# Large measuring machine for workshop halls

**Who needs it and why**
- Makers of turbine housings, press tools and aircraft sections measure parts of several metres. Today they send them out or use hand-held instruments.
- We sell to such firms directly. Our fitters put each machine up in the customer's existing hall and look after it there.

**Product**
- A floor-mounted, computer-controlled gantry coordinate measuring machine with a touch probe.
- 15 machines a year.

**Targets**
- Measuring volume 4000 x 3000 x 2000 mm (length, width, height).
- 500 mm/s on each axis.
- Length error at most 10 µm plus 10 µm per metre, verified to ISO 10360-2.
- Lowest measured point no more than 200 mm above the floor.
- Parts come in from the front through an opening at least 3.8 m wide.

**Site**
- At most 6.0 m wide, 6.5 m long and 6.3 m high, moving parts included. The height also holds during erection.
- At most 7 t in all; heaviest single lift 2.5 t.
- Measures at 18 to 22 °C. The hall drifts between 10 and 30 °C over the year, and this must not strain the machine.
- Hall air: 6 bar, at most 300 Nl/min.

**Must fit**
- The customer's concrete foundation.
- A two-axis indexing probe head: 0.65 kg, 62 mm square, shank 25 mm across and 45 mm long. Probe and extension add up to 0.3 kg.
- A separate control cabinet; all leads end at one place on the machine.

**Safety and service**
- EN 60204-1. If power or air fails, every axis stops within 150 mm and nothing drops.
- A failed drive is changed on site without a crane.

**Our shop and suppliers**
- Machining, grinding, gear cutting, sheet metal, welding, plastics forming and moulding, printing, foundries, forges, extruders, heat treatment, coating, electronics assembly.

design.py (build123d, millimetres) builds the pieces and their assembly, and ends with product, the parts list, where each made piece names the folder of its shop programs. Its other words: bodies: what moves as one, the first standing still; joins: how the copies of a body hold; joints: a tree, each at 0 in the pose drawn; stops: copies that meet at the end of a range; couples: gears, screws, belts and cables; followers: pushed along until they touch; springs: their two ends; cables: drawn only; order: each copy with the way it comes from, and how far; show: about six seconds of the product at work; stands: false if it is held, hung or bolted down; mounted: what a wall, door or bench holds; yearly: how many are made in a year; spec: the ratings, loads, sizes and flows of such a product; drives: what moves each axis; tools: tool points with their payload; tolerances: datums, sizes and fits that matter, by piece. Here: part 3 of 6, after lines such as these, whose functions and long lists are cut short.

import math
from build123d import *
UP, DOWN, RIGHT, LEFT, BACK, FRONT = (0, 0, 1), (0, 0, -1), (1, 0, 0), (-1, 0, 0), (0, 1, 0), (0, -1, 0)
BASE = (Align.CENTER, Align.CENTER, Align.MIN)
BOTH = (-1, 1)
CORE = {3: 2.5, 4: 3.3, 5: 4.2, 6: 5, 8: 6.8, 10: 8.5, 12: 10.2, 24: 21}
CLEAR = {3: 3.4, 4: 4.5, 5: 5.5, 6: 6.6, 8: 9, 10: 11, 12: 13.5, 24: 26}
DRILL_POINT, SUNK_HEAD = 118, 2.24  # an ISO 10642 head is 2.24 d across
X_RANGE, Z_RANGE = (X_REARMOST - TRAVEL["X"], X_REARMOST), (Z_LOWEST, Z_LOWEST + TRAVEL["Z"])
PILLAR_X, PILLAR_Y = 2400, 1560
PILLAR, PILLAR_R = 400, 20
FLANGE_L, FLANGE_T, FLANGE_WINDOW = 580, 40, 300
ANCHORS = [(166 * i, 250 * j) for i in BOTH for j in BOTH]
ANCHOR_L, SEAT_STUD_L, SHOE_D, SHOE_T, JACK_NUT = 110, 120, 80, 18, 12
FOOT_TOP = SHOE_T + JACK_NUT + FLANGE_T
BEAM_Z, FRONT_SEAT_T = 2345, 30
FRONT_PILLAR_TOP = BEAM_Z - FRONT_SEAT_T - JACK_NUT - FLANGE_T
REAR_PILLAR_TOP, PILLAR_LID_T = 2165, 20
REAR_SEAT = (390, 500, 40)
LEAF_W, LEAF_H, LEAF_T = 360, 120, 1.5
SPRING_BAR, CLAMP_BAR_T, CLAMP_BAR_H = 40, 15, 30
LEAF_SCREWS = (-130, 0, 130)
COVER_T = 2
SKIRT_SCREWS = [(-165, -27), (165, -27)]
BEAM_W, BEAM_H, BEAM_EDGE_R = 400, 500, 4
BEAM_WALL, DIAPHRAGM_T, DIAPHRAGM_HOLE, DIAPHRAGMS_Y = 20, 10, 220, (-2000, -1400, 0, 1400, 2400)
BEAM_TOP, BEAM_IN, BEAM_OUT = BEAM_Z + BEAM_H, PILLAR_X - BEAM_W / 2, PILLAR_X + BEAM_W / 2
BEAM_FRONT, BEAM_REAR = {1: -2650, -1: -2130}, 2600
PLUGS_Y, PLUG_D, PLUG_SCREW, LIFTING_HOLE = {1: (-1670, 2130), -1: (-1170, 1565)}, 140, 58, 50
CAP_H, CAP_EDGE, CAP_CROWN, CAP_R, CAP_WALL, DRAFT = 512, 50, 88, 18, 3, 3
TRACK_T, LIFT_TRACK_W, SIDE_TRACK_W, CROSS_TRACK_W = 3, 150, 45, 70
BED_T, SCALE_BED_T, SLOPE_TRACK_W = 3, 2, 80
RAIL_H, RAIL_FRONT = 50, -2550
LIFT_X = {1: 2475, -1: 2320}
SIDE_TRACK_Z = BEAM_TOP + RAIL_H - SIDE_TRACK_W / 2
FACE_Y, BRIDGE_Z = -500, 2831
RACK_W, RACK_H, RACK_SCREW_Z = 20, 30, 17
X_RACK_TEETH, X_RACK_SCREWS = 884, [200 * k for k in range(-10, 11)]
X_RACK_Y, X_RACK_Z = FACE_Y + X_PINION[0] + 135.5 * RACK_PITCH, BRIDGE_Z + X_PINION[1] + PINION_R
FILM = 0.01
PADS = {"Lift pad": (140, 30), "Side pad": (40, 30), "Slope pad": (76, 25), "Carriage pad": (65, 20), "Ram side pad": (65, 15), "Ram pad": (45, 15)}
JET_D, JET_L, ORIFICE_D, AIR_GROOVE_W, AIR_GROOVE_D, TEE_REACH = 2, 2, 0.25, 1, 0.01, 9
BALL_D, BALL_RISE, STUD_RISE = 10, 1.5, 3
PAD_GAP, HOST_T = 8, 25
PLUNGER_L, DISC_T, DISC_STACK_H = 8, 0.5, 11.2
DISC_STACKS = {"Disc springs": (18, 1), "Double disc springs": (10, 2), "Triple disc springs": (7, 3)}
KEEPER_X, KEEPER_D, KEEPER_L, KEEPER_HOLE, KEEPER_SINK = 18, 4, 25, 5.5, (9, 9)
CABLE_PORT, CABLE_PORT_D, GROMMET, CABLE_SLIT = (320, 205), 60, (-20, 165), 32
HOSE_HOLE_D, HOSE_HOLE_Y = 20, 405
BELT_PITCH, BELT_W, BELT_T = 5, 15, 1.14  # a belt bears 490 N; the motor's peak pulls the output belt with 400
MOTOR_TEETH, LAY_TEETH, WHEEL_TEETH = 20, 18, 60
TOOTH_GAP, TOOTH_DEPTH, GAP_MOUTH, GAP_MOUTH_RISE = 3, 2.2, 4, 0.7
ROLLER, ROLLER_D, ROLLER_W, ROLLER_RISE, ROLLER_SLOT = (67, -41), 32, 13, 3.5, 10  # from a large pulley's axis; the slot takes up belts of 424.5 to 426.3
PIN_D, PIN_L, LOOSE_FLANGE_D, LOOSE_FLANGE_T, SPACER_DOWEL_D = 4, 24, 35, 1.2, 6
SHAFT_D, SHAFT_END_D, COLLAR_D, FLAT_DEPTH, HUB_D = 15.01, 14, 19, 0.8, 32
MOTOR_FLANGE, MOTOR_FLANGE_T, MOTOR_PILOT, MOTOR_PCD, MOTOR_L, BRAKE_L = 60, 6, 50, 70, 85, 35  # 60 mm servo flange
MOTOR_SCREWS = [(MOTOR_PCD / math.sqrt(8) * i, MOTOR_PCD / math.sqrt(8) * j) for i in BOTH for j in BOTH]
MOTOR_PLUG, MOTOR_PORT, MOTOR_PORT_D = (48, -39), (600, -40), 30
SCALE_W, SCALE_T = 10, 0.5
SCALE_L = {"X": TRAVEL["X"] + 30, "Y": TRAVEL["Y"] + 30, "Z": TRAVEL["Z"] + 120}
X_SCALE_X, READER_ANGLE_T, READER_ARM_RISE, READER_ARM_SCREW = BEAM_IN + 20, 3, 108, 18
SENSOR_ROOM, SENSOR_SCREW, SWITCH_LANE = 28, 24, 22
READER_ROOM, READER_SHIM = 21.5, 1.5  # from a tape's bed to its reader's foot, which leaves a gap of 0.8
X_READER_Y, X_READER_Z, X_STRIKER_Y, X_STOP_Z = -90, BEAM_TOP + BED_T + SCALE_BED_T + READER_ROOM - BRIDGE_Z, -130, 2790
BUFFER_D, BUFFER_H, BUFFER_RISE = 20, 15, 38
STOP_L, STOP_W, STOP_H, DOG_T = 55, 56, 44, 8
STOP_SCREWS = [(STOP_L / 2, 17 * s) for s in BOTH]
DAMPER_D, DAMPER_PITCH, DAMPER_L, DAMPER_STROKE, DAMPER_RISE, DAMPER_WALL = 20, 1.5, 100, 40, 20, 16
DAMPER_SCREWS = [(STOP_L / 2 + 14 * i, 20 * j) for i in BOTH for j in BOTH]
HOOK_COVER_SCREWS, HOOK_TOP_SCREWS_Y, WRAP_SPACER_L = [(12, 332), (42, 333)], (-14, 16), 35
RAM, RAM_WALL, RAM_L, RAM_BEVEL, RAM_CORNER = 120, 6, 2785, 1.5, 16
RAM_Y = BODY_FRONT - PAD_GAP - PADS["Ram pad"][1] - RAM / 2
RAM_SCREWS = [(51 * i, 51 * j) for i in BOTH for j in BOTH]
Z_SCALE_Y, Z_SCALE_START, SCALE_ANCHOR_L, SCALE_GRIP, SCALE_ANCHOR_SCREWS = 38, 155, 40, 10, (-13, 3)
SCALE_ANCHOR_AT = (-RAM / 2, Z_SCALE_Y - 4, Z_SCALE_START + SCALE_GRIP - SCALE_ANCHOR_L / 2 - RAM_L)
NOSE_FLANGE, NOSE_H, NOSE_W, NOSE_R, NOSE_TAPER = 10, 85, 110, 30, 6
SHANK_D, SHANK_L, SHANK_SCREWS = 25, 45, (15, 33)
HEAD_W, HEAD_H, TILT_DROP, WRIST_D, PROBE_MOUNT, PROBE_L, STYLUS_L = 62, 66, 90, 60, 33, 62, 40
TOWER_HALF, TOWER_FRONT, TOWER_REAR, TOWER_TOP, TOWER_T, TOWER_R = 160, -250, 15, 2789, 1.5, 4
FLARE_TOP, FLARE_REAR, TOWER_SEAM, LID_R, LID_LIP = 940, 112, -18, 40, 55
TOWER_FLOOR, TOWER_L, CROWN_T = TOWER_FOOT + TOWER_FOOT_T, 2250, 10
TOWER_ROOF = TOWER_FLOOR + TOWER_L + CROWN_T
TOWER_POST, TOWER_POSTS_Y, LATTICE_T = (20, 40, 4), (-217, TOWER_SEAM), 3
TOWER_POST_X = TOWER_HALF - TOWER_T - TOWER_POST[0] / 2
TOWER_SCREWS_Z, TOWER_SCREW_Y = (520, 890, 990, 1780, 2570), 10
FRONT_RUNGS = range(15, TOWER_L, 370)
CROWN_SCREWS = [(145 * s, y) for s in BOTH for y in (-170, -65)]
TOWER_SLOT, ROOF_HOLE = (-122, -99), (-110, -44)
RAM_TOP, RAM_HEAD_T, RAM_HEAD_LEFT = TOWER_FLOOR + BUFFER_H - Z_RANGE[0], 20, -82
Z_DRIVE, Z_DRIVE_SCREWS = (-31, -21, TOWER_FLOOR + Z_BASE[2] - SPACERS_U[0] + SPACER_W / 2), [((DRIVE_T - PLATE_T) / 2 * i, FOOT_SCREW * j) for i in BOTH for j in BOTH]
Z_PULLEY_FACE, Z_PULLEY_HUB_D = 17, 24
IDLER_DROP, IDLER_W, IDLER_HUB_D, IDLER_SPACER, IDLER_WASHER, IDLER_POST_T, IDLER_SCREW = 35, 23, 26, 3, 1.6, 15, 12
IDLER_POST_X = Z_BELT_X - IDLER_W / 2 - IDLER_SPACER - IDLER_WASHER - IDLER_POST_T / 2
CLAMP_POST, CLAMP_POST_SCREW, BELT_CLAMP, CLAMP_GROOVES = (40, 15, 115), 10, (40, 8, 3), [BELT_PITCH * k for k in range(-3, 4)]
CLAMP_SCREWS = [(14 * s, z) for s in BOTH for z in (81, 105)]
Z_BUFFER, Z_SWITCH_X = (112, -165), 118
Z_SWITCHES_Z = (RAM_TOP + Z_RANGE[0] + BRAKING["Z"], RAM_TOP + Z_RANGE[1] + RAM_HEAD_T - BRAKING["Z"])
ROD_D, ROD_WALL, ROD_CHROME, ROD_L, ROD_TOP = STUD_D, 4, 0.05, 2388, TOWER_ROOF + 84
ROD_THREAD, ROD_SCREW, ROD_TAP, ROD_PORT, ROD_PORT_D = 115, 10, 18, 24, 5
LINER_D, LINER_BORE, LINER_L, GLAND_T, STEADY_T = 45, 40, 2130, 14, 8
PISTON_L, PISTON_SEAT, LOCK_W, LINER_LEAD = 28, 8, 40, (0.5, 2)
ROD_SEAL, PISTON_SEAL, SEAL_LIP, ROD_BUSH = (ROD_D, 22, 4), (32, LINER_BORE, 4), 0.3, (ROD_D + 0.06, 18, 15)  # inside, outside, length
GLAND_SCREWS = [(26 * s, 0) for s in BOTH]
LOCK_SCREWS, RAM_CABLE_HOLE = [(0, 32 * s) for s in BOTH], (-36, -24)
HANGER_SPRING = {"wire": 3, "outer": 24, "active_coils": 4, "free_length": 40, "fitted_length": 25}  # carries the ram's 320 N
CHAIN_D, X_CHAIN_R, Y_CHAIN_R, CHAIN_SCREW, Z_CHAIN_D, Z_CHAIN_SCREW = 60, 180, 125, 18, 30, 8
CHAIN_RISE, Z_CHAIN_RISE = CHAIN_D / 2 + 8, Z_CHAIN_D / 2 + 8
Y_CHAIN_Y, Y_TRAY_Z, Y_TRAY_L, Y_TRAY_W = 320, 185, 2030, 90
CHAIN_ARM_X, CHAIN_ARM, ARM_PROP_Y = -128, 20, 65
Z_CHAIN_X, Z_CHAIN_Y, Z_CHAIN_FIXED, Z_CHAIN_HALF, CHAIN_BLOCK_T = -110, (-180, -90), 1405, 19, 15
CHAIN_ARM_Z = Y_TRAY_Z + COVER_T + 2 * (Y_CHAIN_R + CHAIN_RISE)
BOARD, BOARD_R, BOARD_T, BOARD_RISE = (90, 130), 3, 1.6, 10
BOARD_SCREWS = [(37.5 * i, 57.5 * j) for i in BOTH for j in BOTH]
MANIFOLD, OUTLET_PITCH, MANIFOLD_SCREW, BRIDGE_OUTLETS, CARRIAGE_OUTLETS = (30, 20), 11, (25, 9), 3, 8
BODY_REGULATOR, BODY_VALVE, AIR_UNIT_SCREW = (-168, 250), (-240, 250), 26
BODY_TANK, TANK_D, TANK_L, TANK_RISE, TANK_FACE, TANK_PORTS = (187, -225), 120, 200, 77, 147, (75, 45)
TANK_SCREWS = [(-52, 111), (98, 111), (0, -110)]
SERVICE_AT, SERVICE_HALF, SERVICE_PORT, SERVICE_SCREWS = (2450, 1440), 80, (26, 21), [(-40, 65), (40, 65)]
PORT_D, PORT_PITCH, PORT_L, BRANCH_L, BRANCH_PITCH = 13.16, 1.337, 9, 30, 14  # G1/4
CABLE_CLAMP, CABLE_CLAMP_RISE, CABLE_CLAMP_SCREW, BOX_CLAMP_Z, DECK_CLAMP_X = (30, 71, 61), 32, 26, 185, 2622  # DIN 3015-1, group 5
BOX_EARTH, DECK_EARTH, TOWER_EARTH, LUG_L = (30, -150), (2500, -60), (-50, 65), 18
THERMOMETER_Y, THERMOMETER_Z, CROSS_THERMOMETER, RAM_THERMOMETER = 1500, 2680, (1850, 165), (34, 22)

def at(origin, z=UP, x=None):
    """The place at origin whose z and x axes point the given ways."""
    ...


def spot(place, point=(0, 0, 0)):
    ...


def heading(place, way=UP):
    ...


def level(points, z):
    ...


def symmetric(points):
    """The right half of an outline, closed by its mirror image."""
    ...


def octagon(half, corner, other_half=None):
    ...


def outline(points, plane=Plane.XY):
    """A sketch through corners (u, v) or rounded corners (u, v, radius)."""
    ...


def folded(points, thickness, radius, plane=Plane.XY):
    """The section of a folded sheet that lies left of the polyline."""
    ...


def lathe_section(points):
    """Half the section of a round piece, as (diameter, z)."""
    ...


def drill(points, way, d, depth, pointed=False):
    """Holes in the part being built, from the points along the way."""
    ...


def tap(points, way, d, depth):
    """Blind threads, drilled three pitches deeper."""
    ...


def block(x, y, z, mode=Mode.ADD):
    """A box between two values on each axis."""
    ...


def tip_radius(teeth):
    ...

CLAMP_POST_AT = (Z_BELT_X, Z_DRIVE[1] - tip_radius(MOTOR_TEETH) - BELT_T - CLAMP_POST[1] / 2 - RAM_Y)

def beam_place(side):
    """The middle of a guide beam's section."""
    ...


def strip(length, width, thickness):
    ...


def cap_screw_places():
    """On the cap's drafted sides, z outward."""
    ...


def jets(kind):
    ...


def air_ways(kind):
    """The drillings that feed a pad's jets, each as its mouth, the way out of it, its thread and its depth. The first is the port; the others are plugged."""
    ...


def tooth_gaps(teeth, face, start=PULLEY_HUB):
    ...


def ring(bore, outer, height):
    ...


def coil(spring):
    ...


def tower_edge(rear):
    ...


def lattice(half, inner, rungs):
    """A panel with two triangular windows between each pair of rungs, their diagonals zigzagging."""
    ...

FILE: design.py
def make_front_lattice():
    with BuildPart() as panel:  # unscrewed, it lets the ram out to the front
        add(lattice(TOWER_POST_X + 7.5, 110, FRONT_RUNGS))
        drill([(s * TOWER_POST_X, -LATTICE_T / 2, z) for s in BOTH for z in FRONT_RUNGS], BACK, CLEAR[4], LATTICE_T)
        drill([(Z_SWITCH_X, -LATTICE_T / 2, z - TOWER_FLOOR + s * SENSOR_SCREW) for z in Z_SWITCHES_Z for s in BOTH], BACK, 3, LATTICE_T)
    return panel.part


def make_side_lattice():
    return lattice(100, 68, [15, *range(round(Z_CHAIN_FIXED - TOWER_FLOOR) - 720, TOWER_L, 240)])


def make_chain_block():
    # Stands on a rung of the left lattice; the Z chain's fixed end is screwed to its front
    lattice_x = TOWER_POST[0] / 2 + LATTICE_T - TOWER_POST_X
    with BuildPart() as lug:
        block((lattice_x - Z_CHAIN_X, Z_CHAIN_HALF), (0, CHAIN_BLOCK_T), (-CHAIN_ARM / 2, CHAIN_ARM / 2))
        drill([(s * Z_CHAIN_SCREW, 0, 0) for s in BOTH], BACK, 4, CHAIN_BLOCK_T)
    return lug.part


def make_tower_crown():
    front, rear = tower_edge(TOWER_REAR - 5)
    with BuildPart() as crown:  # open to the front for the balance rod
        extrude(outline(symmetric([(132, -1, 6), (132, front[1], 3), front, rear])), CROWN_T)
        drill(level(CROWN_SCREWS, 0), UP, 6, CROWN_T)
    return crown.part


def idler_post_screws():
    return [(IDLER_POST_X, Z_DRIVE[1] - 6 + s * IDLER_SCREW) for s in BOTH]


def make_tower_roof():
    with BuildPart() as roof:
        extrude(outline(symmetric(tower_edge(TOWER_REAR - 5))), CROWN_T)
        drill(level([*CROWN_SCREWS, Z_BUFFER, *idler_post_screws()], 0), UP, CLEAR[6], CROWN_T)
        drill([(0, RAM_Y, 0)], UP, ROD_D + 3, CROWN_T)
        drill([(*ROOF_HOLE, 0)], UP, HOSE_HOLE_D, CROWN_T)
    return roof.part


def make_chain_arm():
    start = TOWER_POSTS_Y[1] + TOWER_POST[1] / 2 + LATTICE_T - Y_CHAIN_Y
    with BuildPart() as arm:
        block((-CHAIN_ARM / 2, CHAIN_ARM / 2), (start, 40), (0, CHAIN_ARM))
        tap([(0, s * CHAIN_SCREW, 0) for s in BOTH], UP, 4, 10)
    return arm.part


def make_arm_prop():
    return strip(CHAIN_ARM, CHAIN_ARM, CHAIN_ARM_Z - TOWER_FLOOR)


def cover_screw_holes(ys, heights):
    for s in BOTH:
        drill([(s * TOWER_HALF, y, z - TOWER_FLOOR) for y in ys for z in heights], (-s, 0, 0), CLEAR[4], TOWER_T)


def make_tower_cover():
    top, seam = TOWER_TOP - TOWER_FLOOR, TOWER_SEAM - 0.25
    side = [(TOWER_FRONT - 1, 0), (seam, 0), (seam, top - LID_LIP), (TOWER_REAR, top - LID_LIP), (TOWER_REAR, top, LID_R), (TOWER_FRONT - 1, top)]
    with BuildPart() as cover:
        extrude(folded(symmetric([(-TOWER_HALF, TOWER_REAR + 1), (-TOWER_HALF, TOWER_FRONT)]), TOWER_T, TOWER_R), top + 1)
        extrude(outline(side, Plane.YZ), TOWER_HALF + 1, both=True, mode=Mode.INTERSECT)
        cover_screw_holes([TOWER_SEAM - TOWER_SCREW_Y, TOWER_POSTS_Y[0] + TOWER_SCREW_Y], TOWER_SCREWS_Z[:1] + TOWER_SCREWS_Z[3:])
    return cover.part


def make_tower_lid():
    line = [(TOWER_REAR, -LID_LIP), (TOWER_REAR, 0), (TOWER_FRONT + TOWER_T, 0)]
    with BuildPart() as lid:
        extrude(folded(line, TOWER_T, LID_R - TOWER_T, Plane.YZ), TOWER_HALF - TOWER_T, both=True)
        fillet(lid.edges().filter_by(Axis.Z).group_by(Axis.Y)[0], TOWER_R)
    return lid.part


def make_tower_back():
    line = symmetric([(TOWER_HALF, TOWER_SEAM + 0.25), (TOWER_HALF, TOWER_REAR)])
    with BuildPart() as back:
        extrude(folded(line, TOWER_T, TOWER_R, Plane.XY.offset(FLARE_TOP - TOWER_FLOOR)), TOWER_TOP - LID_LIP - FLARE_TOP - 0.5)
        cover_screw_holes([TOWER_SEAM + TOWER_SCREW_Y], TOWER_SCREWS_Z[2:])
    return back.part


def make_tower_flare():
    # Covers the Z drive
    top = FLARE_TOP - TOWER_FLOOR - 0.5
    slant = Plane((0, FLARE_REAR, 0), x_dir=RIGHT, z_dir=(0, TOWER_REAR - FLARE_REAR, top))
    with BuildPart() as flare:
        extrude(folded(symmetric([(TOWER_HALF, -160), (TOWER_HALF, 0)]), TOWER_T, TOWER_R, slant.offset(-40)), top + 100)
        block((-2 * TOWER_HALF, 2 * TOWER_HALF), (TOWER_SEAM + 0.25, 2 * FLARE_REAR), (0, top), Mode.INTERSECT)
        with BuildSketch(Plane(slant.origin, x_dir=RIGHT, z_dir=-slant.y_dir)), Locations((CHAIN_ARM_X + 28, CHAIN_ARM_Z - TOWER_FLOOR - 12)):
            RectangleRounded(84, 84, 4)  # for the chain's arm and the cables, slit so that the flare lifts off them
            Rectangle(CABLE_SLIT, top, align=(Align.CENTER, Align.MAX))
        extrude(amount=5, both=True, mode=Mode.SUBTRACT)
        cover_screw_holes([TOWER_SEAM + TOWER_SCREW_Y], TOWER_SCREWS_Z[:2])
    return flare.part


def make_idler_post():
    # The idler's axle is drawn up in the slot by a jack screw to tension the belt
    with BuildPart() as post:
        extrude(outline([(-26, 0), (14, 0), (14, -IDLER_DROP - 26, 3), (-26, -IDLER_DROP - 26, 3)], Plane.YZ), IDLER_POST_T / 2, both=True)
        with BuildSketch(Plane.YZ), Locations((0, -IDLER_DROP)):
            SlotCenterToCenter(12, CLEAR[8], rotation=90)
        extrude(amount=IDLER_POST_T, both=True, mode=Mode.SUBTRACT)
        tap([(0, y - Z_DRIVE[1], 0) for _, y in idler_post_screws()], DOWN, 6, 13)
        drill([(0, 0, -IDLER_DROP - 26)], UP, 4, 26)
    return post.part


def make_idler():
    # HTD 5M like the Z pulley, a flange bonded on each hub. Two 608 bearings are pressed in with 0.01, which leaves them their play
    rim, half, lane = 2 * tip_radius(MOTOR_TEETH), IDLER_W / 2, Z_PULLEY_FACE / 2
    side = [(19, half - 7), (21.99, half - 7), (21.99, half - 0.4), (22.8, half), (IDLER_HUB_D, half), (IDLER_HUB_D, lane), (rim, lane)]
    with BuildPart() as idler:
        revolve(lathe_section([*side, *[(d, -z) for d, z in reversed(side)]]), Axis.Z)
        tooth_gaps(MOTOR_TEETH, Z_PULLEY_FACE, -lane)
    return idler.part


def make_idler_flange():
    return ring(IDLER_HUB_D + 0.3, LOOSE_FLANGE_D, LOOSE_FLANGE_T)


def make_idler_spacer():
    return ring(8.2, 11.5, IDLER_SPACER)


def make_idler_sleeve():
    return ring(8.2, 11.5, IDLER_W - 2 * 7)


def make_buffer_post():
    length = TOWER_ROOF - (RAM_TOP + Z_RANGE[1] + RAM_HEAD_T + BUFFER_H)
    with BuildPart() as post:
        Cylinder(BUFFER_D / 2, length, align=BASE)
        tap([(0, 0, 0)], UP, 6, 14)
        tap([(0, 0, length)], DOWN, 6, 14)
    return post.part


# ---------------------------------------------------------------- ram and counterbalance

def make_ram():
    # The bevels lead it in between its pads. It is ground and anodised 25 microns, the hardest coat that a bath of its length gives
    with BuildPart() as ram:
        extrude(outline(octagon(RAM / 2, RAM_BEVEL)), -RAM_L)
        extrude(outline(octagon(RAM / 2 - RAM_WALL, RAM_CORNER)), -RAM_L, mode=Mode.SUBTRACT)
        tap(level(RAM_SCREWS, 0), DOWN, 6, 18)
        tap(level(RAM_SCREWS, -RAM_L), UP, 6, 18)
        drill([spot(Pos(SCALE_ANCHOR_AT), (0, 0, z)) for z in SCALE_ANCHOR_SCREWS], RIGHT, 3, RAM_WALL)
    return ram.part


def make_scale_anchor():
    # The Z scale's lower end is bonded in its rebate; the rest of the tape lies on a soft adhesive that lets it grow
    with BuildPart() as anchor:
        with BuildSketch():
            RectangleRounded(SCALE_ANCHOR_L, 21, 6)
        extrude(amount=11)
        block((SCALE_ANCHOR_L / 2 - SCALE_GRIP, SCALE_ANCHOR_L), (-SCALE_ANCHOR_L, SCALE_ANCHOR_L), (0, SCALE_T), Mode.SUBTRACT)
        drill([(x, 0, 0) for x in SCALE_ANCHOR_SCREWS], UP, CLEAR[3], 11)
    return anchor.part

def make_ram_nose():
    with BuildPart() as nose:
        extrude(outline(octagon(RAM / 2, RAM_BEVEL)), -NOSE_FLANGE)
        with BuildSketch(Plane.XY.offset(-NOSE_FLANGE)):
            RectangleRounded(NOSE_W, NOSE_W, NOSE_R)
        extrude(amount=NOSE_FLANGE - NOSE_H, taper=NOSE_TAPER)
        drill([(0, 0, 0)], DOWN, SHANK_D, NOSE_H)  # takes the probe head's shank
        drill(level(RAM_SCREWS, 0), DOWN, CLEAR[6], NOSE_FLANGE)
        drill([(0, 0, z - NOSE_H) for z in SHANK_SCREWS], BACK, 8, NOSE_W / 2)
    return nose.part


def make_ram_head():
    # Closes the ram's top; its arm trips the limit switches, meets the buffers and carries the belt's clamp, its ear the chain
    ear_x, ear_y = Z_CHAIN_X - Z_CHAIN_HALF, Z_CHAIN_Y[0] - Z_CHAIN_RISE - RAM_Y
    corners = [(RAM_HEAD_LEFT, ear_y, 8), (ear_x, ear_y, 1), (ear_x, -81, 1), (126, -81, 2), (126, CLAMP_POST_AT[1] + 4, 2), (76, CLAMP_POST_AT[1] + 4, 8), (76, RAM / 2, 10), (RAM_HEAD_LEFT, RAM / 2, 6)]
    with BuildPart() as head:
        extrude(outline(corners), RAM_HEAD_T)
        drill(level(RAM_SCREWS + [(CLAMP_POST_AT[0] + s * CLAMP_POST_SCREW, CLAMP_POST_AT[1] - 2) for s in BOTH], 0), UP, CLEAR[6], RAM_HEAD_T)
        drill([(0, 0, 0)], UP, ROD_D + 0.5, RAM_HEAD_T)
        drill(level([RAM_CABLE_HOLE], 0), UP, 12, RAM_HEAD_T)
        drill(level(GLAND_SCREWS, 0), UP, CLEAR[5], RAM_HEAD_T)
        tap(level([*LOCK_SCREWS, RAM_THERMOMETER], RAM_HEAD_T), DOWN, 5, 11)
        drill([(Z_CHAIN_X + s * Z_CHAIN_SCREW, ear_y, RAM_HEAD_T / 2) for s in BOTH], FRONT, 4, 81 + ear_y)
    return head.part


def make_clamp_post():
    width, depth, height = CLAMP_POST
    with BuildPart() as post:
        Box(width, depth, height, align=BASE)
        block((-width, width), (depth / 2 - 2.5, depth), (0, height - 44), Mode.SUBTRACT)  # clears the pulley's flange
        tap([(s * CLAMP_POST_SCREW, -2, 0) for s in BOTH], UP, 6, 18)
        drill([(x, -depth / 2, z) for x, z in CLAMP_SCREWS], BACK, 4, depth)
    return post.part


def make_belt_clamp():
    # Seven of the belt's teeth lie in its grooves, and the post behind keeps them there
    (side, thickness, radius), middle = BELT_CLAMP, sum(z for _, z in CLAMP_SCREWS) / len(CLAMP_SCREWS)
    with BuildPart() as clamp:
        with BuildSketch():
            RectangleRounded(side, side, radius)
        extrude(amount=thickness)
        Box(BELT_W + 1, side, BELT_T, align=BASE, mode=Mode.SUBTRACT)
        with BuildSketch(), Locations(*[(0, y) for y in CLAMP_GROOVES]):
            SlotCenterToCenter(Z_PULLEY_FACE, TOOTH_GAP)
        extrude(amount=BELT_T + TOOTH_DEPTH, mode=Mode.SUBTRACT)
        drill([(x, z - middle, 0) for x, z in CLAMP_SCREWS], UP, CLEAR[4], thickness)
    return clamp.part


def make_cylinder_liner():
    # Honed cylinder tube, anodised, with a lead-in for the piston's seal
    with BuildPart() as liner:
        revolve(lathe_section([(LINER_BORE + 2 * LINER_LEAD[0], 0), (LINER_D, 0), (LINER_D, LINER_L), (LINER_BORE, LINER_L), (LINER_BORE, LINER_LEAD[1])]), Axis.Z)
    return liner.part


def make_cylinder_gland():
    # Air at 3 bar under it lifts the ram; it takes the rod's seal from above and its bush from below
    spigot, bore, end = LINER_BORE - 0.06, ROD_D + 0.5, -GLAND_T - 16
    bush, seal = [(ROD_BUSH[1], end), (ROD_BUSH[1], end + ROD_BUSH[2]), (bore, end + ROD_BUSH[2])], [(bore, -ROD_SEAL[2] - 0.5), (ROD_SEAL[1], -ROD_SEAL[2] - 0.5), (ROD_SEAL[1], 0)]
    with BuildPart() as gland:
        revolve(lathe_section([(64, 0), (64, -GLAND_T), (spigot, -GLAND_T), (spigot, end + 1), (spigot - 2, end), *bush, *seal]), Axis.Z)
        drill(level(GLAND_SCREWS, 0), DOWN, 5, GLAND_T)
    return gland.part


def make_piston():
    # Its skirt guides it in the liner; its screw draws the rod's end into its seat, where retaining compound seals it
    skirt, (floor, _, width) = LINER_BORE - 0.3, PISTON_SEAL
    groove = [(skirt, width / 2 + 0.25 - PISTON_L / 2), (floor, width / 2 + 0.25 - PISTON_L / 2)]
    with BuildPart() as piston:
        revolve(lathe_section([(0, 0), (skirt - 2, 0), (skirt, -1), *groove, *[(d, -PISTON_L - z) for d, z in reversed(groove)],
                               (skirt, 1 - PISTON_L), (skirt - 2, -PISTON_L), (0, -PISTON_L)]), Axis.Z)
        drill([(0, 0, 0)], DOWN, CLEAR[ROD_SCREW], PISTON_L)
        drill([(0, 0, 0)], DOWN, ROD_D + 0.1, PISTON_SEAT)
    return piston.part


def make_balance_rod():
    # Ground, and brought to 16 h8 by its hard chrome for the seal and the rod lock, which go on over its plain, chamfered lower end.
    # Air goes in at the top and out just above the piston. It buckles at twice the rod lock's force
    bore, ground, threaded = ROD_D - 2 * ROD_WALL, ROD_D - 2 * ROD_CHROME, ROD_L - ROD_THREAD
    with BuildPart() as rod:
        revolve(lathe_section([(ROD_SCREW, 0), (ROD_D - 2, 0), (ground, 1), (ground, threaded), (ROD_D, threaded), (ROD_D, ROD_L - 1), (ROD_D - 2, ROD_L),
                               (bore, ROD_L), (bore, ROD_TAP), (ROD_SCREW, ROD_TAP)]), Axis.Z)
        drill([(-ROD_D, 0, ROD_PORT)], RIGHT, ROD_PORT_D, 2 * ROD_D)
    return rod.part


def make_liner_steady():
    with BuildPart() as steady:  # keeps the liner's lower end in the ram's middle
        extrude(outline(octagon(RAM / 2 - RAM_WALL - 0.5, RAM_CORNER)), STEADY_T)
        drill([(0, 0, 0)], UP, LINER_D + 0.1, STEADY_T)
        drill(level([RAM_CABLE_HOLE], 0), UP, 16, STEADY_T)
    return steady.part


def make_spring_seat():
    return ring(ROD_D + 0.5, 32, 3)


def make_hanger_spring():
    return coil(HANGER_SPRING)


# ---------------------------------------------------------------- air and signals

def outlets(count):
    return [(OUTLET_PITCH * (k - (count - 1) / 2), -5) for k in range(count)]


def manifold_inlet(count):
    x, y = outlets(count)[-1]
    return x + 22, y, 8


def manifold(count):
    (width, height), inlet = MANIFOLD, [manifold_inlet(count)]
    half = inlet[0][0]
    with BuildPart() as bar:
        Box(2 * half, width, height, align=BASE)
        drill(inlet, LEFT, CORE[10], 2 * half - 14, pointed=True)
        drill(inlet, LEFT, 10, 11)
        drill(level(outlets(count), height), DOWN, 5, height - 8)
        drill([(s * MANIFOLD_SCREW[0], MANIFOLD_SCREW[1], 0) for s in BOTH], UP, CLEAR[5], height)
    return bar.part


def make_bridge_manifold():
    return manifold(BRIDGE_OUTLETS)


def make_carriage_manifold():
    return manifold(CARRIAGE_OUTLETS)


def junction_board():
    with BuildPart() as board:
        with BuildSketch():
            RectangleRounded(*BOARD, BOARD_R)
        extrude(amount=BOARD_T)
        drill(level(BOARD_SCREWS, 0), UP, 3.2, BOARD_T)
    return board.part


def make_saddle_board():
    return junction_board()


def make_carriage_board():
    return junction_board()


# ---------------------------------------------------------------- standard parts and bought units

CAP_HEADS = {3: (5.5, 2.5), 4: (7, 3), 5: (8.5, 4), 6: (10, 5), 8: (13, 6), 10: (16, 8), 12: (18, 10)}
HEX_HEADS = {8: (13, 5.3), 10: (16, 6.4)}
BUTTON_HEADS = {4: (7.6, 2.5), 5: (9.5, 3), 6: (10.5, 4), 8: (14, 5)}
SENSOR_HALF, SENSOR_EAR, READER_H, SWITCH_H, CHAIN_END_T, FITTING_H = 17, 6, 20.2, 18.5, 4, 14


def hex_socket(z, across, depth):
    with BuildSketch(Plane.XY.offset(z)) as hexagon:
        RegularPolygon(across / 2, 6, major_radius=False)
    extrude(hexagon.sketch, -depth, mode=Mode.SUBTRACT)


def screw(d, length, head, socket):
    with BuildPart() as part:
        revolve(lathe_section([(0, -length), (0.8 * d, -length), (d, 0.1 * d - length), *head, (0, head[-1][1])]), Axis.Z)
        hex_socket(head[-1][1], socket, 0.4 * d)
    return part.part


def make_cap_screw(d, length):
    head, socket = CAP_HEADS[d]
    return screw(d, length, [(d, 0), (head, 0), (head, d)], socket)


def make_button_screw(d, length):
    head, socket = BUTTON_HEADS[d]
    return screw(d, length, [(d, 0), (head, 0), (head, 0.1 * d), (0.8 * head, 0.37 * d), (0.5 * head, 0.55 * d)], socket)


def make_sunk_screw(d, length):
    return screw(d, length, [(d, (1 - SUNK_HEAD) * d / 2), (SUNK_HEAD * d, 0)], BUTTON_HEADS[d][1])


def make_set_screw(d, length):
    return screw(d, length, [(d, 0)], d / 2)


def make_shoulder_screw(d, length, size, reach):
    """ISO 7379; its origin is where the shoulder bears, and its thread reaches below."""
    head, height, socket = {4: (7, 3, 2), 8: (13, 5.5, 4)}[d]
    return screw(size, reach, [(size, 0), (d - 0.03, 0), (d - 0.03, length + 0.1), (head, length + 0.1), (head, length + height)], socket)


def make_wrap_spacer():
    with BuildPart() as spacer:
        add(make_nut(4, 7, WRAP_SPACER_L))
        revolve(lathe_section([(0, -8), (4, -8), (4, WRAP_SPACER_L - 10), (0, WRAP_SPACER_L - 10)]), Axis.Z)
    return spacer.part


def make_hex_screw(d, length):
    across, height = HEX_HEADS[d]
    with BuildPart() as bolt:
        with BuildSketch():
            RegularPolygon(across / 2, 6, major_radius=False)
        extrude(amount=height)
        revolve(lathe_section([(0, -length), (0.8 * d, -length), (d, 0.1 * d - length), (d, 0), (0, 0)]), Axis.Z)
    return bolt.part


def make_tapping_screw():
    return screw(3.9, 13, [(3.9, 0), (7.4, 0), (7.4, 1.9), (4.9, 3.2)], 2.5)


def make_nut(d, across, height):
    with BuildPart() as nut:
        with BuildSketch():
            RegularPolygon(across / 2, 6, major_radius=False)
            Circle(d / 2, mode=Mode.SUBTRACT)
        extrude(amount=height)
    return nut.part


def round_part(*section):
    with BuildPart() as part:
        revolve(lathe_section(section), Axis.Z)
    return part.part


def make_stud(length):
    return round_part((0, 0), (24, 0), (24, -length), (0, -length))


def make_clinch_nut():
    return round_part((4, -0.9), (5.4, -0.9), (5.4, 0), (7.9, 0), (7.9, 2), (4, 2))


def make_dowel(d, length):
    return round_part((0, 0), (0.8 * d, 0), (d, 0.1 * d), (d, length - 0.1 * d), (0.8 * d, length), (0, length))


def make_ball():
    with BuildPart() as ball:
        Sphere(BALL_D / 2)
    return ball.part


def make_outer_ring(inner, outer, width):
    """With its shields, which stand back from the faces."""
    shield = outer - (outer - inner) / 2
    return round_part((inner, 0.3), (shield, 0.3), (shield, 0), (outer, 0), (outer, width), (shield, width), (shield, width - 0.3), (inner, width - 0.3))


def make_lip_seal(size, outward):
    """Its lip stands into the bore or the rod that it slides on."""
    inner, outer, width = size
    heel, base, lip = (outer - 1, inner, outer + 2 * SEAL_LIP) if outward else (inner + 1, outer, inner - 2 * SEAL_LIP)
    return round_part((base, -width / 2), (heel, -width / 2), (lip, 0), (heel, width / 2), (base, width / 2))


def make_disc_springs(piece):
    packs, nested = DISC_STACKS[piece]
    pitch, wall = (DISC_STACK_H - DISC_T) / packs, 1.2 + 0.2 * nested
    outer = [(BALL_D if k % 2 == 0 else 5.2 + 2 * wall, DISC_T / 2 + k * pitch) for k in range(packs + 1)]
    outer = [(outer[0][0], 0), *outer, (outer[-1][0], DISC_STACK_H)]
    return round_part(*outer, *[(d - 2 * wall, z) for d, z in reversed(outer)])


def make_damper_body():
    """Its nose, which is the axis's last stop, on z = 0."""
    floor = -16 - DAMPER_STROKE
    return round_part((8.06, 0), (DAMPER_D, 0), (DAMPER_D, -DAMPER_L), (0, -DAMPER_L), (0, floor), (14, floor), (14, -8), (8.06, -8))


def make_damper_rod():
    return round_part((0, DAMPER_STROKE), (8, DAMPER_STROKE), (8, -8), (13.9, -8), (13.9, -16), (0, -16))


def make_servo_case(length):
    with BuildPart() as case:
        with BuildSketch():
            RectangleRounded(MOTOR_FLANGE, MOTOR_FLANGE, 4)
        extrude(amount=-MOTOR_FLANGE_T)
        extrude(outline(octagon(MOTOR_FLANGE / 2, 18)), 20 - length)
        with Locations((0, 0, -length)):
            Cylinder(27, 20, align=BASE)
        Cylinder(MOTOR_PILOT / 2 - 0.02, 3, align=BASE)
        block((-8, 8), (MOTOR_FLANGE / 2, MOTOR_PLUG[0]), (MOTOR_PLUG[1] - 11, MOTOR_PLUG[1] + 11))
        drill(level(MOTOR_SCREWS, 0), DOWN, CLEAR[5], MOTOR_FLANGE_T)
        drill([(0, 0, 3)], DOWN, SHAFT_END_D + 0.06, 75)
        drill([(0, 0, -14)], DOWN, 30.4, 40)
    return case.part


def make_servo_rotor():
    d = SHAFT_END_D - 0.02
    with BuildPart() as rotor:
        revolve(lathe_section([(0, -71.9), (d, -71.9), (d, -53.95), (30, -53.95), (30, -14.05), (d, -14.05), (d, 30), (0, 30)]), Axis.Z)
        block((SHAFT_END_D / 2 - FLAT_DEPTH, d), (-d, d), (5, 30), Mode.SUBTRACT)
    return rotor.part


def make_belt(width, *wheels):
    """Anticlockwise round wheels (x, y, radius), the radius negative where its back runs; its teeth are left off"""
    def loop(grow):
        strands = []
        for (*a, first), (*b, second) in zip(wheels, [*wheels[1:], wheels[0]]):
            span = Vector(*b) - Vector(*a)
            out = span.normalized().rotate(Axis.Z, -math.degrees(math.acos((first - second) / span.length)))
            strands.append((Vector(*a) + out * (first + grow), Vector(*b) + out * (second + grow)))
        with BuildSketch() as sketch:
            with BuildLine():
                for (start, end), (onward, _) in zip(strands, [*strands[1:], strands[0]]):
                    Line(start, end)
                    TangentArc(end, onward, tangent=end - start)
            make_face()
        return sketch.sketch

    with BuildPart() as belt:
        extrude(loop(BELT_T), width / 2, both=True)
        extrude(loop(0), width / 2, both=True, mode=Mode.SUBTRACT)
    return belt.part


def make_stage_belt(teeth, distance):
    return make_belt(BELT_W, (0, 0, tip_radius(WHEEL_TEETH)), (*ROLLER, -ROLLER_D / 2 - BELT_T), (distance, 0, tip_radius(teeth)))


def make_z_belt():
    return make_belt(BELT_W, *[(x, 0, tip_radius(MOTOR_TEETH)) for x in (0, TOWER_ROOF - IDLER_DROP - Z_DRIVE[2])])


def make_pad_fitting(reach):
    """A tee, or with a short arm toward -x an elbow."""
    with BuildPart() as tee:
        revolve(lathe_section([(0, -5), (5, -5), (5, 0), (8, 0), (8, TEE_REACH + 4.5), (0, TEE_REACH + 4.5)]), Axis.Z)
        with Locations(at((12, 0, TEE_REACH), LEFT)):
            Cylinder(3.6, 12 + reach, align=BASE)
        drill([(12, 0, TEE_REACH)], LEFT, 4.2, 12 + reach)
        drill([(0, 0, -5)], UP, 2.5, 5 + TEE_REACH)
    return tee.part


def make_fitting(d, hose):
    return round_part((d / 2, -d), (d, -d), (d, 0), (d + 4, 0), (d + 4, FITTING_H), (hose + 0.2, FITTING_H), (hose + 0.2, 3), (d / 2, 3))


def make_rod_fitting():
    return round_part((ROD_D, -ROD_D), (22, -ROD_D), (22, 3), (14, 3), (14, FITTING_H), (8.2, FITTING_H), (8.2, 1), (ROD_D, 1))


def make_buffer(d, height):
    return round_part((0, -12), (6, -12), (6, 0), (d, 0), (d, height, 3), (0, height))


def make_scale(axis):
    return strip(SCALE_L[axis], SCALE_W, SCALE_T)


def make_sensor(height):
    with BuildPart() as sensor:
        Box(2 * SENSOR_SCREW + 10, 14, SENSOR_EAR, align=BASE)
        Box(2 * SENSOR_HALF, 14, height, align=BASE)
        drill([(s * SENSOR_SCREW, 0, 0) for s in BOTH], UP, CLEAR[3], SENSOR_EAR)
    return sensor.part


def make_reader_shim():
    with BuildPart() as shim:
        Box(2 * SENSOR_SCREW + 10, 14, READER_SHIM, align=BASE)
        drill([(s * SENSOR_SCREW, 0, 0) for s in BOTH], UP, CLEAR[3], READER_SHIM)
    return shim.part


def make_thermometer():
    with BuildPart() as sensor:
        block((-7, 19), (-6, 6), (0, 6))
        drill([(0, 0, 0)], UP, CLEAR[5], 6)
    return sensor.part


def make_chain_end(d, screw_y):
    half = d / 2 + CHAIN_END_T
    with BuildPart() as end:
        block((-d / 3, d / 3), (-half, half), (0, d + 6))
        block((-d, d), (-d / 2 - 0.5, d / 2 + 0.5), (CHAIN_END_T, d + 6), Mode.SUBTRACT)
        drill([(0, s * screw_y, 0) for s in BOTH], UP, CLEAR[4], CHAIN_END_T)
    return end.part


def make_air_unit(knob):
    with BuildPart() as unit:
        Box(2 * AIR_UNIT_SCREW + 12, 30, 6, align=BASE)
        Box(36, 30, 40, align=BASE)
        Cylinder(knob / 2, 66, align=BASE)
        drill([(s * AIR_UNIT_SCREW, 0, 0) for s in BOTH], UP, CLEAR[5], 6)
    return unit.part


def make_air_tank():
    """Upright on its feet; it is filled through its upper port."""
    half = TANK_L / 2
    with BuildPart() as tank:
        with Locations((0, 0, TANK_RISE)):
            Cylinder(TANK_D / 2, TANK_L, rotation=(90, 0, 0))
        with Locations(*[(0, y, TANK_RISE) for y in TANK_PORTS]):
            Cylinder(8, TANK_FACE - TANK_RISE, align=BASE)
        for s in BOTH:
            block((-20, 20), (s * (half - 2), s * (half + 3)), (0, TANK_RISE))
        block((-62, 108), (half - 2, half + 20), (0, 6))
        block((-20, 20), (-half - 16, 2 - half), (0, 6))
        with Locations((0, 0, TANK_RISE)):
            Cylinder(TANK_D / 2 - 2, TANK_L - 10, rotation=(90, 0, 0), mode=Mode.SUBTRACT)
        for y, d in zip(TANK_PORTS, (2, 6)):
            drill([(0, y, TANK_FACE)], DOWN, d, TANK_FACE - TANK_RISE)
        drill(level(TANK_SCREWS, 0), UP, CLEAR[5], 6)
    return tank.part


def make_rod_lock():
    with BuildPart() as lock:
        Box(LOCK_W, 78, 7, align=BASE)
        Box(LOCK_W, 50, 70, align=BASE)
        drill([(0, 0, 0)], UP, ROD_D + 0.2, 70)
        drill(level(LOCK_SCREWS, 0), UP, CLEAR[5], 7)
    return lock.part


def make_air_service_unit():
    """Shut-off valve, two filters, regulator and pressure switch on one bracket, which lies on x = 0. The air runs toward -y."""
    with BuildPart() as unit:
        block((0, 3), (-55, 55), (0, 75))
        block((0, 52), (-SERVICE_HALF, SERVICE_HALF), (0, 42))
        for radius, length in ((18, 85), (4, 100)):  # bowls and drains
            with Locations(*[(28, y, -length) for y in (-20, 20)]):
                Cylinder(radius, length, align=BASE)
        with Locations(*[(30, y, 42) for y in (-64, 0, 64)]):
            Cylinder(14, 34, align=BASE)
        drill([(0, y, z) for y, z in SERVICE_SCREWS], RIGHT, CLEAR[5], 3)
        for s in BOTH:
            for d, depth in ((PORT_D, PORT_L + 3), (8, SERVICE_HALF)):
                drill([spot(service_port(s))], (0, -s, 0), d, depth)
    return unit.part


def service_port(end):
    """The air service unit's inlet (1) or outlet (-1), z outward."""
    return at((SERVICE_PORT[0], end * SERVICE_HALF, SERVICE_PORT[1]), (0, end, 0), UP)


def make_air_inlet():
    return round_part((7.2, -PORT_L), (PORT_D, -PORT_L), (PORT_D, 0), (19, 0), (19, 7), (12, 7), (12, 15), (9.5, 16), (9.5, 18), (12, 19), (10, 28), (7.2, 28))


def make_air_branch():
    with BuildPart() as branch:
        revolve(lathe_section([(0, -PORT_L), (PORT_D, -PORT_L), (PORT_D, 0), (19, 0), (19, 8), (0, 8)]), Axis.Z)
        with BuildSketch(Plane.XY.offset(8)):
            SlotCenterToCenter(BRANCH_PITCH, 14)
        extrude(amount=BRANCH_L - 8)
        drill([(0, 0, -PORT_L)], UP, 8, PORT_L + 16)
        drill([(s * BRANCH_PITCH / 2, 0, BRANCH_L) for s in BOTH], DOWN, 8.2, BRANCH_L - 10)
    return branch.part


def make_panel_part(d, head, height, depth):
    return round_part((0, -depth), (d, -depth), (d, 0), (head, 0), (head, height, 3), (0, height))


def make_stop_button():
    return round_part((0, -36), (22, -36), (22, 0), (30, 0), (30, 16), (40, 16), (40, 30, 7), (0, 30))


def make_grommet():
    return round_part((38, -COVER_T - 2), (45.2, -COVER_T - 2), (45.2, -COVER_T), (44, -COVER_T), (44, 0), (52, 0), (52, 3), (38, 3))


def make_cable_clamp():
    """The cables run along x; its two halves are drawn as one"""
    with BuildPart() as clamp:
        Box(*CABLE_CLAMP, align=BASE)
        drill([(-CABLE_CLAMP[0] / 2, 0, CABLE_CLAMP_RISE)], RIGHT, 32, CABLE_CLAMP[0])
        drill([(0, s * CABLE_CLAMP_SCREW, 0) for s in BOTH], UP, CLEAR[6], CABLE_CLAMP[2])
    return clamp.part


def make_earth_lug():
    with BuildPart() as lug:
        add(ring(5.3, 10, 1))
        block((4, LUG_L), (-2.5, 2.5), (0, 1))
        block((LUG_L / 2, LUG_L), (-2.5, 2.5), (0, 5))
    return lug.part


def make_head_body():
    """Its mounting face on z = 0, with the shank above."""
    with BuildPart() as body:
        block((-HEAD_W / 2, HEAD_W / 2), (-HEAD_W / 2, HEAD_W / 2), (-HEAD_H, -6))
        fillet(body.edges(), 7)
        revolve(lathe_section([(0, -6), (56, -8), (56, 0), (SHANK_D - 0.04, 0), (SHANK_D - 0.04, SHANK_L - 1), (SHANK_D - 2, SHANK_L), (0, SHANK_L)]), Axis.Z)
        block((-SHANK_D, SHANK_D), (SHANK_D / 2 - 1.5, SHANK_D), (6, SHANK_L - 5), Mode.SUBTRACT)
        revolve(lathe_section([(0, -HEAD_H), (30.06, -HEAD_H), (30.06, 14 - HEAD_H), (44.2, 14 - HEAD_H), (44.2, 22.1 - HEAD_H), (0, 22.1 - HEAD_H)]), Axis.Z, mode=Mode.SUBTRACT)
    return body.part


def make_head_swivel():
    """About the point where the head's two axes meet."""
    top = TILT_DROP - HEAD_H - 0.05
    with BuildPart() as swivel:
        revolve(lathe_section([(0, -WRIST_D / 2), (WRIST_D + 2, -WRIST_D / 2, 27), (WRIST_D + 2, top, 10), (30, top), (30, top + 14.1), (44, top + 14.1), (44, top + 22), (0, top + 22)]), Axis.Z)
        block((-12.05, 12.05), (-WRIST_D, WRIST_D), (-WRIST_D, 20.5), Mode.SUBTRACT)
        drill([(-22, 0, 0)], RIGHT, 12.06, 44)
    return swivel.part


def make_head_wrist():
    with BuildPart() as wrist:
        Cylinder(20, 24, rotation=(0, 90, 0))
        Cylinder(6, 43, rotation=(0, 90, 0))
        revolve(lathe_section([(0, 0), (22, 0), (22, -PROBE_MOUNT), (0, -PROBE_MOUNT)]), Axis.Z)
        drill([(0, 0, -PROBE_MOUNT)], UP, 8, 10)
    return wrist.part


def make_touch_probe():
    return round_part((0, 8), (8, 8), (8, 0), (25, 0), (25, -22), (13, -34), (13, 4 - PROBE_L), (7, -PROBE_L), (2, -PROBE_L), (2, 5 - PROBE_L), (0, 5 - PROBE_L))


def make_stylus():
    with BuildPart() as stylus:
        revolve(lathe_section([(0, 4), (2, 4), (2, 0), (4, 0), (4, -6), (2.5, -8), (2.5, -STYLUS_L), (0, -STYLUS_L)]), Axis.Z)
        with Locations((0, 0, -STYLUS_L)):
            Sphere(2.5)
    return stylus.part


# ---------------------------------------------------------------- how it goes together

PLACES, BODIES, JOINS, JOINTS, COUPLES, SPRINGS, STOPS, FOLLOWERS, MOTORS, GROUPS = {}, {"frame": []}, [], [], [], [], [], [], {}, []


class Bench:
    """A place of assembly: it notes where each copy stands, on which body, and the way by which it comes."""

    def __init__(self, name, body, frame=Location()):
        GROUPS.append(name)
        self.name, self.body, self.frame, self.steps = f"{name} {GROUPS.count(name)}", body, frame, []

    def aside(self, name, place=Location(), body=None):
        """A bench for a group that is built first and fitted as one."""
        return Bench(name, body or self.body, self.frame * place)

    def within(self, place=Location(), body=None):
        """The same work, with places counted from another origin."""
        view = self.aside("view", place, body)
        view.steps = self.steps
        return view

    def copy(self, piece, place, body=None):
        PLACES.setdefault(piece, []).append(self.frame * place)
        name = f"{piece}-{len(PLACES[piece])}"
        BODIES.setdefault(body or self.body, []).append(name)
        return name

    def bring(self, names, way, travel):
        self.steps.append({"put": names, "from": heading(self.frame, way), "travel": travel})

    def put(self, piece, place=Location(), way=None, travel=100, **joins):
        """One copy, which comes along its own z axis unless a way is given."""
        name = self.copy(piece, place)
        self.bring([name], way or heading(place), travel)
        for kind, others in joins.items():
            JOINS.extend([name, other, kind] for other in ([others] if isinstance(others, str) else others))
        return name

    def several(self, piece, points, way, travel=60):
        """Screws, nuts or washers on the points, their heads toward the way."""
        names = [self.copy(piece, at(p, way)) for p in points]
        self.bring(names, way, travel)
        return names

    def belt(self, piece, place):
        name = self.copy(piece, place)
        self.steps.append({"put": [name], "in_place": "wound"})
        return name

    def pour(self, piece, place, hosts):
        name = self.copy(piece, place)
        self.steps.append({"put": [name], "in_place": "poured"})
        JOINS.extend([name, host, "glue"] for host in hosts)
        return name

    def fit(self, group, way=UP, travel=100, path=None):
        self.steps.append({"group": group.name, "steps": group.steps})
        if path:
            self.steps.append({"put": ["@" + group.name], "path": path})
        else:
            self.bring(["@" + group.name], way, travel)


def capped_nuts(bench):
    """Washers, nuts and caps on a flange's face."""
    for piece, z in (("Washer M24", 0), ("Nut M24", 4), ("Nut cap", 0)):
        bench.several(piece, level(ANCHORS, z), UP)


def erect_pillar(site, side, end):
    """Gives the shoes that the foundation holds."""
    floor = site.within(Pos(side * PILLAR_X, end * PILLAR_Y, 0))
    shoes = floor.several("Floor shoe", level(ANCHORS, 0), UP)
    floor.several("Anchor stud", level(ANCHORS, ANCHOR_L), UP)
    floor.several("Jack nut", level(ANCHORS, SHOE_T), UP, 120)
    pillar = floor.aside("pillar")
    foot = pillar.put("Foot flange", Pos(0, 0, FOOT_TOP - FLANGE_T))
    tube = pillar.put("Front pillar" if end < 0 else "Service pillar" if side > 0 else "Rear pillar", Pos(0, 0, FOOT_TOP), weld=foot)
    if end < 0:
        pillar.put("Head flange", Pos(0, 0, FRONT_PILLAR_TOP), weld=tube)
    else:
        lid = pillar.put("Pillar lid", Pos(0, 0, REAR_PILLAR_TOP - PILLAR_LID_T), weld=tube)
        pillar.put("Spring bar", Pos(0, 0, REAR_PILLAR_TOP), weld=lid)
    floor.fit(pillar, UP, 150)
    capped_nuts(floor.within(Pos(0, 0, FOOT_TOP)))
    return shoes


def lay_track(bench, piece, place, *hosts, middles=(0,)):
    """Strips in their epoxy bed, on the face at the place. Gives the first."""
    bed = bench.pour(f"{piece} epoxy", place, hosts)
    return [bench.put(piece, place * Pos(x, 0, BED_T), glue=bed) for x in middles][0]


def lay_guide_beam(site, side):
    """Gives the beam's rack."""
    x, inward = side * PILLAR_X, (-side, 0, 0)
    shop = site.aside("guide beam")
    kind, flanges = ("Master", ["Master flange"] * 2) if side > 0 else ("Slave", ["Slave bottom flange", "Slave top flange"])
    bottom = shop.put(flanges[0], Pos(x, 0, BEAM_Z + BEAM_WALL))
    ribs = [shop.put("Diaphragm", beam_place(side) * Pos(0, y, 0), weld=bottom) for y in DIAPHRAGMS_Y]
    webs = [shop.put(f"{kind} {piece}", beam_place(side), (face, 0, 0), weld=[bottom, *ribs]) for piece, face in (("inner web", -side), ("outer web", side))]
    top = shop.put(flanges[1], Pos(x, 0, BEAM_TOP), weld=webs)
    shop.put("Front seat", Pos(x, -PILLAR_Y, BEAM_Z - FRONT_SEAT_T), DOWN, weld=bottom)
    seat = shop.put("Rear seat", Pos(x, PILLAR_Y, BEAM_Z), DOWN, weld=bottom)
    shop.put("Spring bar", at((x, PILLAR_Y, BEAM_Z - REAR_SEAT[2]), DOWN, RIGHT), weld=seat)
    for place in beam_ends(side):
        shop.put("Cap bracket", place, weld=webs)
    if side > 0:
        middle = (BEAM_REAR + RAIL_FRONT) / 2
        rail = shop.put("Guide rail", at((LIFT_X[1], middle, BEAM_TOP), UP, BACK), weld=top)
        lay_track(shop, "Master track", at((LIFT_X[1], middle, BEAM_TOP + RAIL_H), UP, BACK), rail)
        for s in BOTH:
            lay_track(shop, "Side track", at((LIFT_X[1] + s * LIFT_TRACK_W / 2, middle, SIDE_TRACK_Z), (s, 0, 0), BACK), rail)
    else:
        lay_track(shop, "Slave track", at((-LIFT_X[-1], (BEAM_REAR + BEAM_FRONT[-1]) / 2, BEAM_TOP), UP, BACK), top)
    scale_place = at((side * X_SCALE_X, FACE_Y + X_READER_Y + sum(X_RANGE) / 2, BEAM_TOP), UP, BACK)
    shop.put("X scale", scale_place * Pos(0, 0, BED_T + SCALE_BED_T), glue=lay_track(shop, "Scale bed", scale_place, top, webs[0]))
    rack_copy = shop.put("X rack", at((side * BEAM_IN, X_RACK_Y, X_RACK_Z), UP, (0, -side, 0)), inward)
    shop.several("Sunk screw M6x35", [(side * (BEAM_IN - RACK_W), X_RACK_Y + y, X_RACK_Z + RACK_SCREW_Z) for y in X_RACK_SCREWS], inward)
    studs = shop.within(at((x, -PILLAR_Y, BEAM_Z), DOWN, RIGHT))
    studs.several("Seat stud", level(ANCHORS, SEAT_STUD_L + 3), UP)
    studs.several("Jack nut", level(ANCHORS, FRONT_SEAT_T), UP, 120)
    site.fit(shop, UP, 200)
    capped_nuts(site.within(at((x, -PILLAR_Y, FRONT_PILLAR_TOP), DOWN, RIGHT)))
    for s in BOTH:
        face = site.within(at((x, PILLAR_Y + s * SPRING_BAR / 2, (REAR_PILLAR_TOP + BEAM_Z - REAR_SEAT[2]) / 2), (0, s, 0), RIGHT))
        face.put("Support leaf", travel=300)
        for row in ((LEAF_H - CLAMP_BAR_H) / 2, (CLAMP_BAR_H - LEAF_H) / 2):
            face.put("Clamp bar", Pos(0, row, LEAF_T), travel=300)
            face.several("Cap screw M12x35", [(u, row, LEAF_T + CLAMP_BAR_T) for u in LEAF_SCREWS], UP, 300)
    return rack_copy


def beam_ends(side):
    return [at((side * PILLAR_X, y, BEAM_Z + CAP_H / 2), way, RIGHT) for y, way in ((BEAM_FRONT[side], FRONT), (BEAM_REAR, BACK))]


def dress_guide_beam(site, side):
    for place in beam_ends(side):
        end = site.within(place)
        end.put("End cap")
        for screw_place in cap_screw_places():
            end.put("Button screw M4x8", screw_place)
    for s in BOTH:
        for y in PLUGS_Y[side]:
            face = site.within(at((side * PILLAR_X + s * BEAM_W / 2, y, BEAM_Z + BEAM_H / 2), (s, 0, 0), UP))
            face.put("Hole cover")
            face.several("Button screw M5x12", [(k * PLUG_SCREW, 0, COVER_T) for k in BOTH], UP)
        support = site.within(at((side * PILLAR_X, PILLAR_Y, BEAM_Z), UP, (s, 0, 0)))
        cover = support.aside("support cover")
        skirt = cover.put("Support skirt")
        for k in BOTH:
            cover.put("Skirt cheek", Pos(k * (PILLAR - COVER_T) / 2, 0, 0), (k, 0, 0), weld=skirt)
        support.fit(cover, BACK, 300)
        support.several("Button screw M6x12", [(x, REAR_SEAT[1] / 2 + COVER_T, z) for x, z in SKIRT_SCREWS], BACK)


def fit_y_stop(bench, place):
    """Gives the buffer."""
    stop = bench.within(place)
    stop.put("Y trip dog")
    stop.put("Stop block", Pos(0, 0, DOG_T))
    stop.several("Cap screw M6x55", level(STOP_SCREWS, DOG_T + STOP_H - 7), UP)
    return stop.put("Buffer", at((0, 0, BUFFER_RISE), LEFT), travel=30)


def fit_damper(bench, place, striker, on_dog=False):
    """The striker comes from -x and pushes the rod in; a spring inside pushes it out again. Gives the damper's body."""
    stop, joint = bench.within(place), f"damper {len(FOLLOWERS) + 1}"
    holder, screws, rise = ("Tall damper block", "Cap screw M6x60", BUFFER_RISE) if on_dog else ("Damper block", "Cap screw M6x40", DAMPER_RISE)
    if on_dog:
        stop.put("X trip dog")
    stop.put(holder, Pos(0, 0, DOG_T * on_dog))
    stop.several(screws, level(DAMPER_SCREWS, rise + DAMPER_WALL - 7), UP)
    nose = at((-BUFFER_H, 0, rise), LEFT)
    body, rod = stop.copy("Damper body", nose), stop.copy("Damper rod", nose, joint)
    stop.bring([body, rod], LEFT, DAMPER_L)
    stop.put("Damper nut", at((STOP_L, 0, rise), RIGHT, UP), travel=40)
    JOINTS.append({"name": joint, "type": "slide", "on": bench.body, "moves": joint, "at": spot(stop.frame * nose), "axis": heading(stop.frame, RIGHT), "range": [0, DAMPER_STROKE]})
    STOPS.extend({"joint": joint, "at": end, "between": [rod, body]} for end in (0, DAMPER_STROKE))
    FOLLOWERS.append({"joint": joint, "between": [rod, striker], "toward": -1})
    return body


def fit_sensor(bench, piece, place, shimmed=False):
    seat = bench.within(place)
    if shimmed:
        seat.put("Reader shim", travel=40)
    seat.put(piece, Pos(0, 0, READER_SHIM * shimmed), travel=40)
    seat.several("Cap screw M3x14" if shimmed else "Cap screw M3x12", [(s * SENSOR_SCREW, 0, SENSOR_EAR + READER_SHIM * shimmed) for s in BOTH], UP, 30)


def fit_chain_end(bench, place, piece="Chain end", screw_y=CHAIN_SCREW, sheet=0):
    seat = bench.within(place)
    seat.put(piece, travel=50)
    seat.several("Cap screw M4x12", [(0, s * screw_y, CHAIN_END_T) for s in BOTH], UP)
    if sheet:
        seat.several("Nut M4", [(0, s * screw_y, -sheet) for s in BOTH], DOWN, 30)


def fit_cable_clamp(bench, place):
    seat = bench.within(place)
    seat.put("Cable clamp", travel=130)
    seat.several("Cap screw M6x70", [(0, s * CABLE_CLAMP_SCREW, CABLE_CLAMP[2]) for s in BOTH], UP, 130)

def fit_earth(bench, place):
    """On a spot that is left bare, under a screw that holds nothing else."""
    bench.put("Earth lug", place, travel=130)
    bench.put("Button screw M5x12", place * Pos(0, 0, 1), travel=130)


def fit_thermometer(bench, place):
    bench.put("Temperature sensor", place)
    bench.put("Cap screw M5x16", place * Pos(0, 0, 6))


def fit_board(bench, piece, place):
    seat = bench.within(place)
    seat.several("Board spacer", level(BOARD_SCREWS, 0), UP)
    seat.put(piece, Pos(0, 0, BOARD_RISE))
    seat.several("Cap screw M3x20", level(BOARD_SCREWS, BOARD_RISE + BOARD_T), UP)


def fit_manifold(bench, piece, count, place):
    seat = bench.within(place)
    unit = seat.aside("manifold")
    unit.put(piece)
    unit.several("Hose fitting", level(outlets(count), MANIFOLD[1]), UP)
    unit.put("Inlet fitting", at(manifold_inlet(count), RIGHT))
    seat.fit(unit)
    seat.several("Cap screw M5x30", [(s * MANIFOLD_SCREW[0], MANIFOLD_SCREW[1], MANIFOLD[1]) for s in BOTH], UP)


def fit_air_bearing(bench, kind, place, springs=None, slide=None, fed_from=None):
    """On the track at the place, z away from it. With a way to slide, the pad goes in when the track is there, and ball and stud follow from outside.
    The last pad on a hose has an elbow, fed from the given way. Gives the middle of the pad's fitting on the bench."""
    thickness, ((port, *_), *galleries) = PADS[kind][1], air_ways(kind)
    seat = bench.within(place)
    ball, tip = Pos(0, 0, FILM + thickness + BALL_RISE), Pos(0, 0, FILM + thickness + BALL_RISE + STUD_RISE)
    pad = seat.aside("air pad", Pos(0, 0, FILM))
    plate = pad.put(kind)
    for x, y in jets(kind):
        pad.put("Jet", Pos(x, y, AIR_GROOVE_D), DOWN, glue=plate)
    for mouth, outward, *_ in galleries:
        pad.put("Set screw M8x8", at(mouth, outward))
    pad.put("Hose elbow" if fed_from else "Hose tee", at(port, BACK, heading(place.inverse(), fed_from) if fed_from else RIGHT))
    if slide:
        bench.fit(pad, slide, 400)
        seat.put("Pad ball", ball)
    if springs:
        stud = seat.aside("sprung stud", tip)
        stud.put("Preload stud")
        stud.put(springs, Pos(0, 0, PLUNGER_L), DOWN, 30)
        stud.put("Plunger", Location(), DOWN, 30)
        seat.fit(stud, UP, 50)
    else:
        seat.put("Pad stud", tip, travel=50)
    if not slide:
        seat.put("Pad ball", ball, DOWN, 30)
        seat.fit(pad, DOWN, 10)
    if kind != "Lift pad":
        seat.several("Pad keeper", [(s * KEEPER_X, 0, FILM + thickness) for s in BOTH], UP, 50)
    seat.put("Lock nut", Pos(0, 0, thickness + PAD_GAP + HOST_T), travel=30)
    return spot(place * Pos(port), (0, TEE_REACH, 0))


def fit_bearing(bench, size, place, way, inner_body, outer_body):
    rings = [bench.copy(f"Bearing {size} inner ring", place, inner_body), bench.copy(f"Bearing {size} outer ring", place, outer_body)]
    bench.bring(rings, way, 40)
    return rings
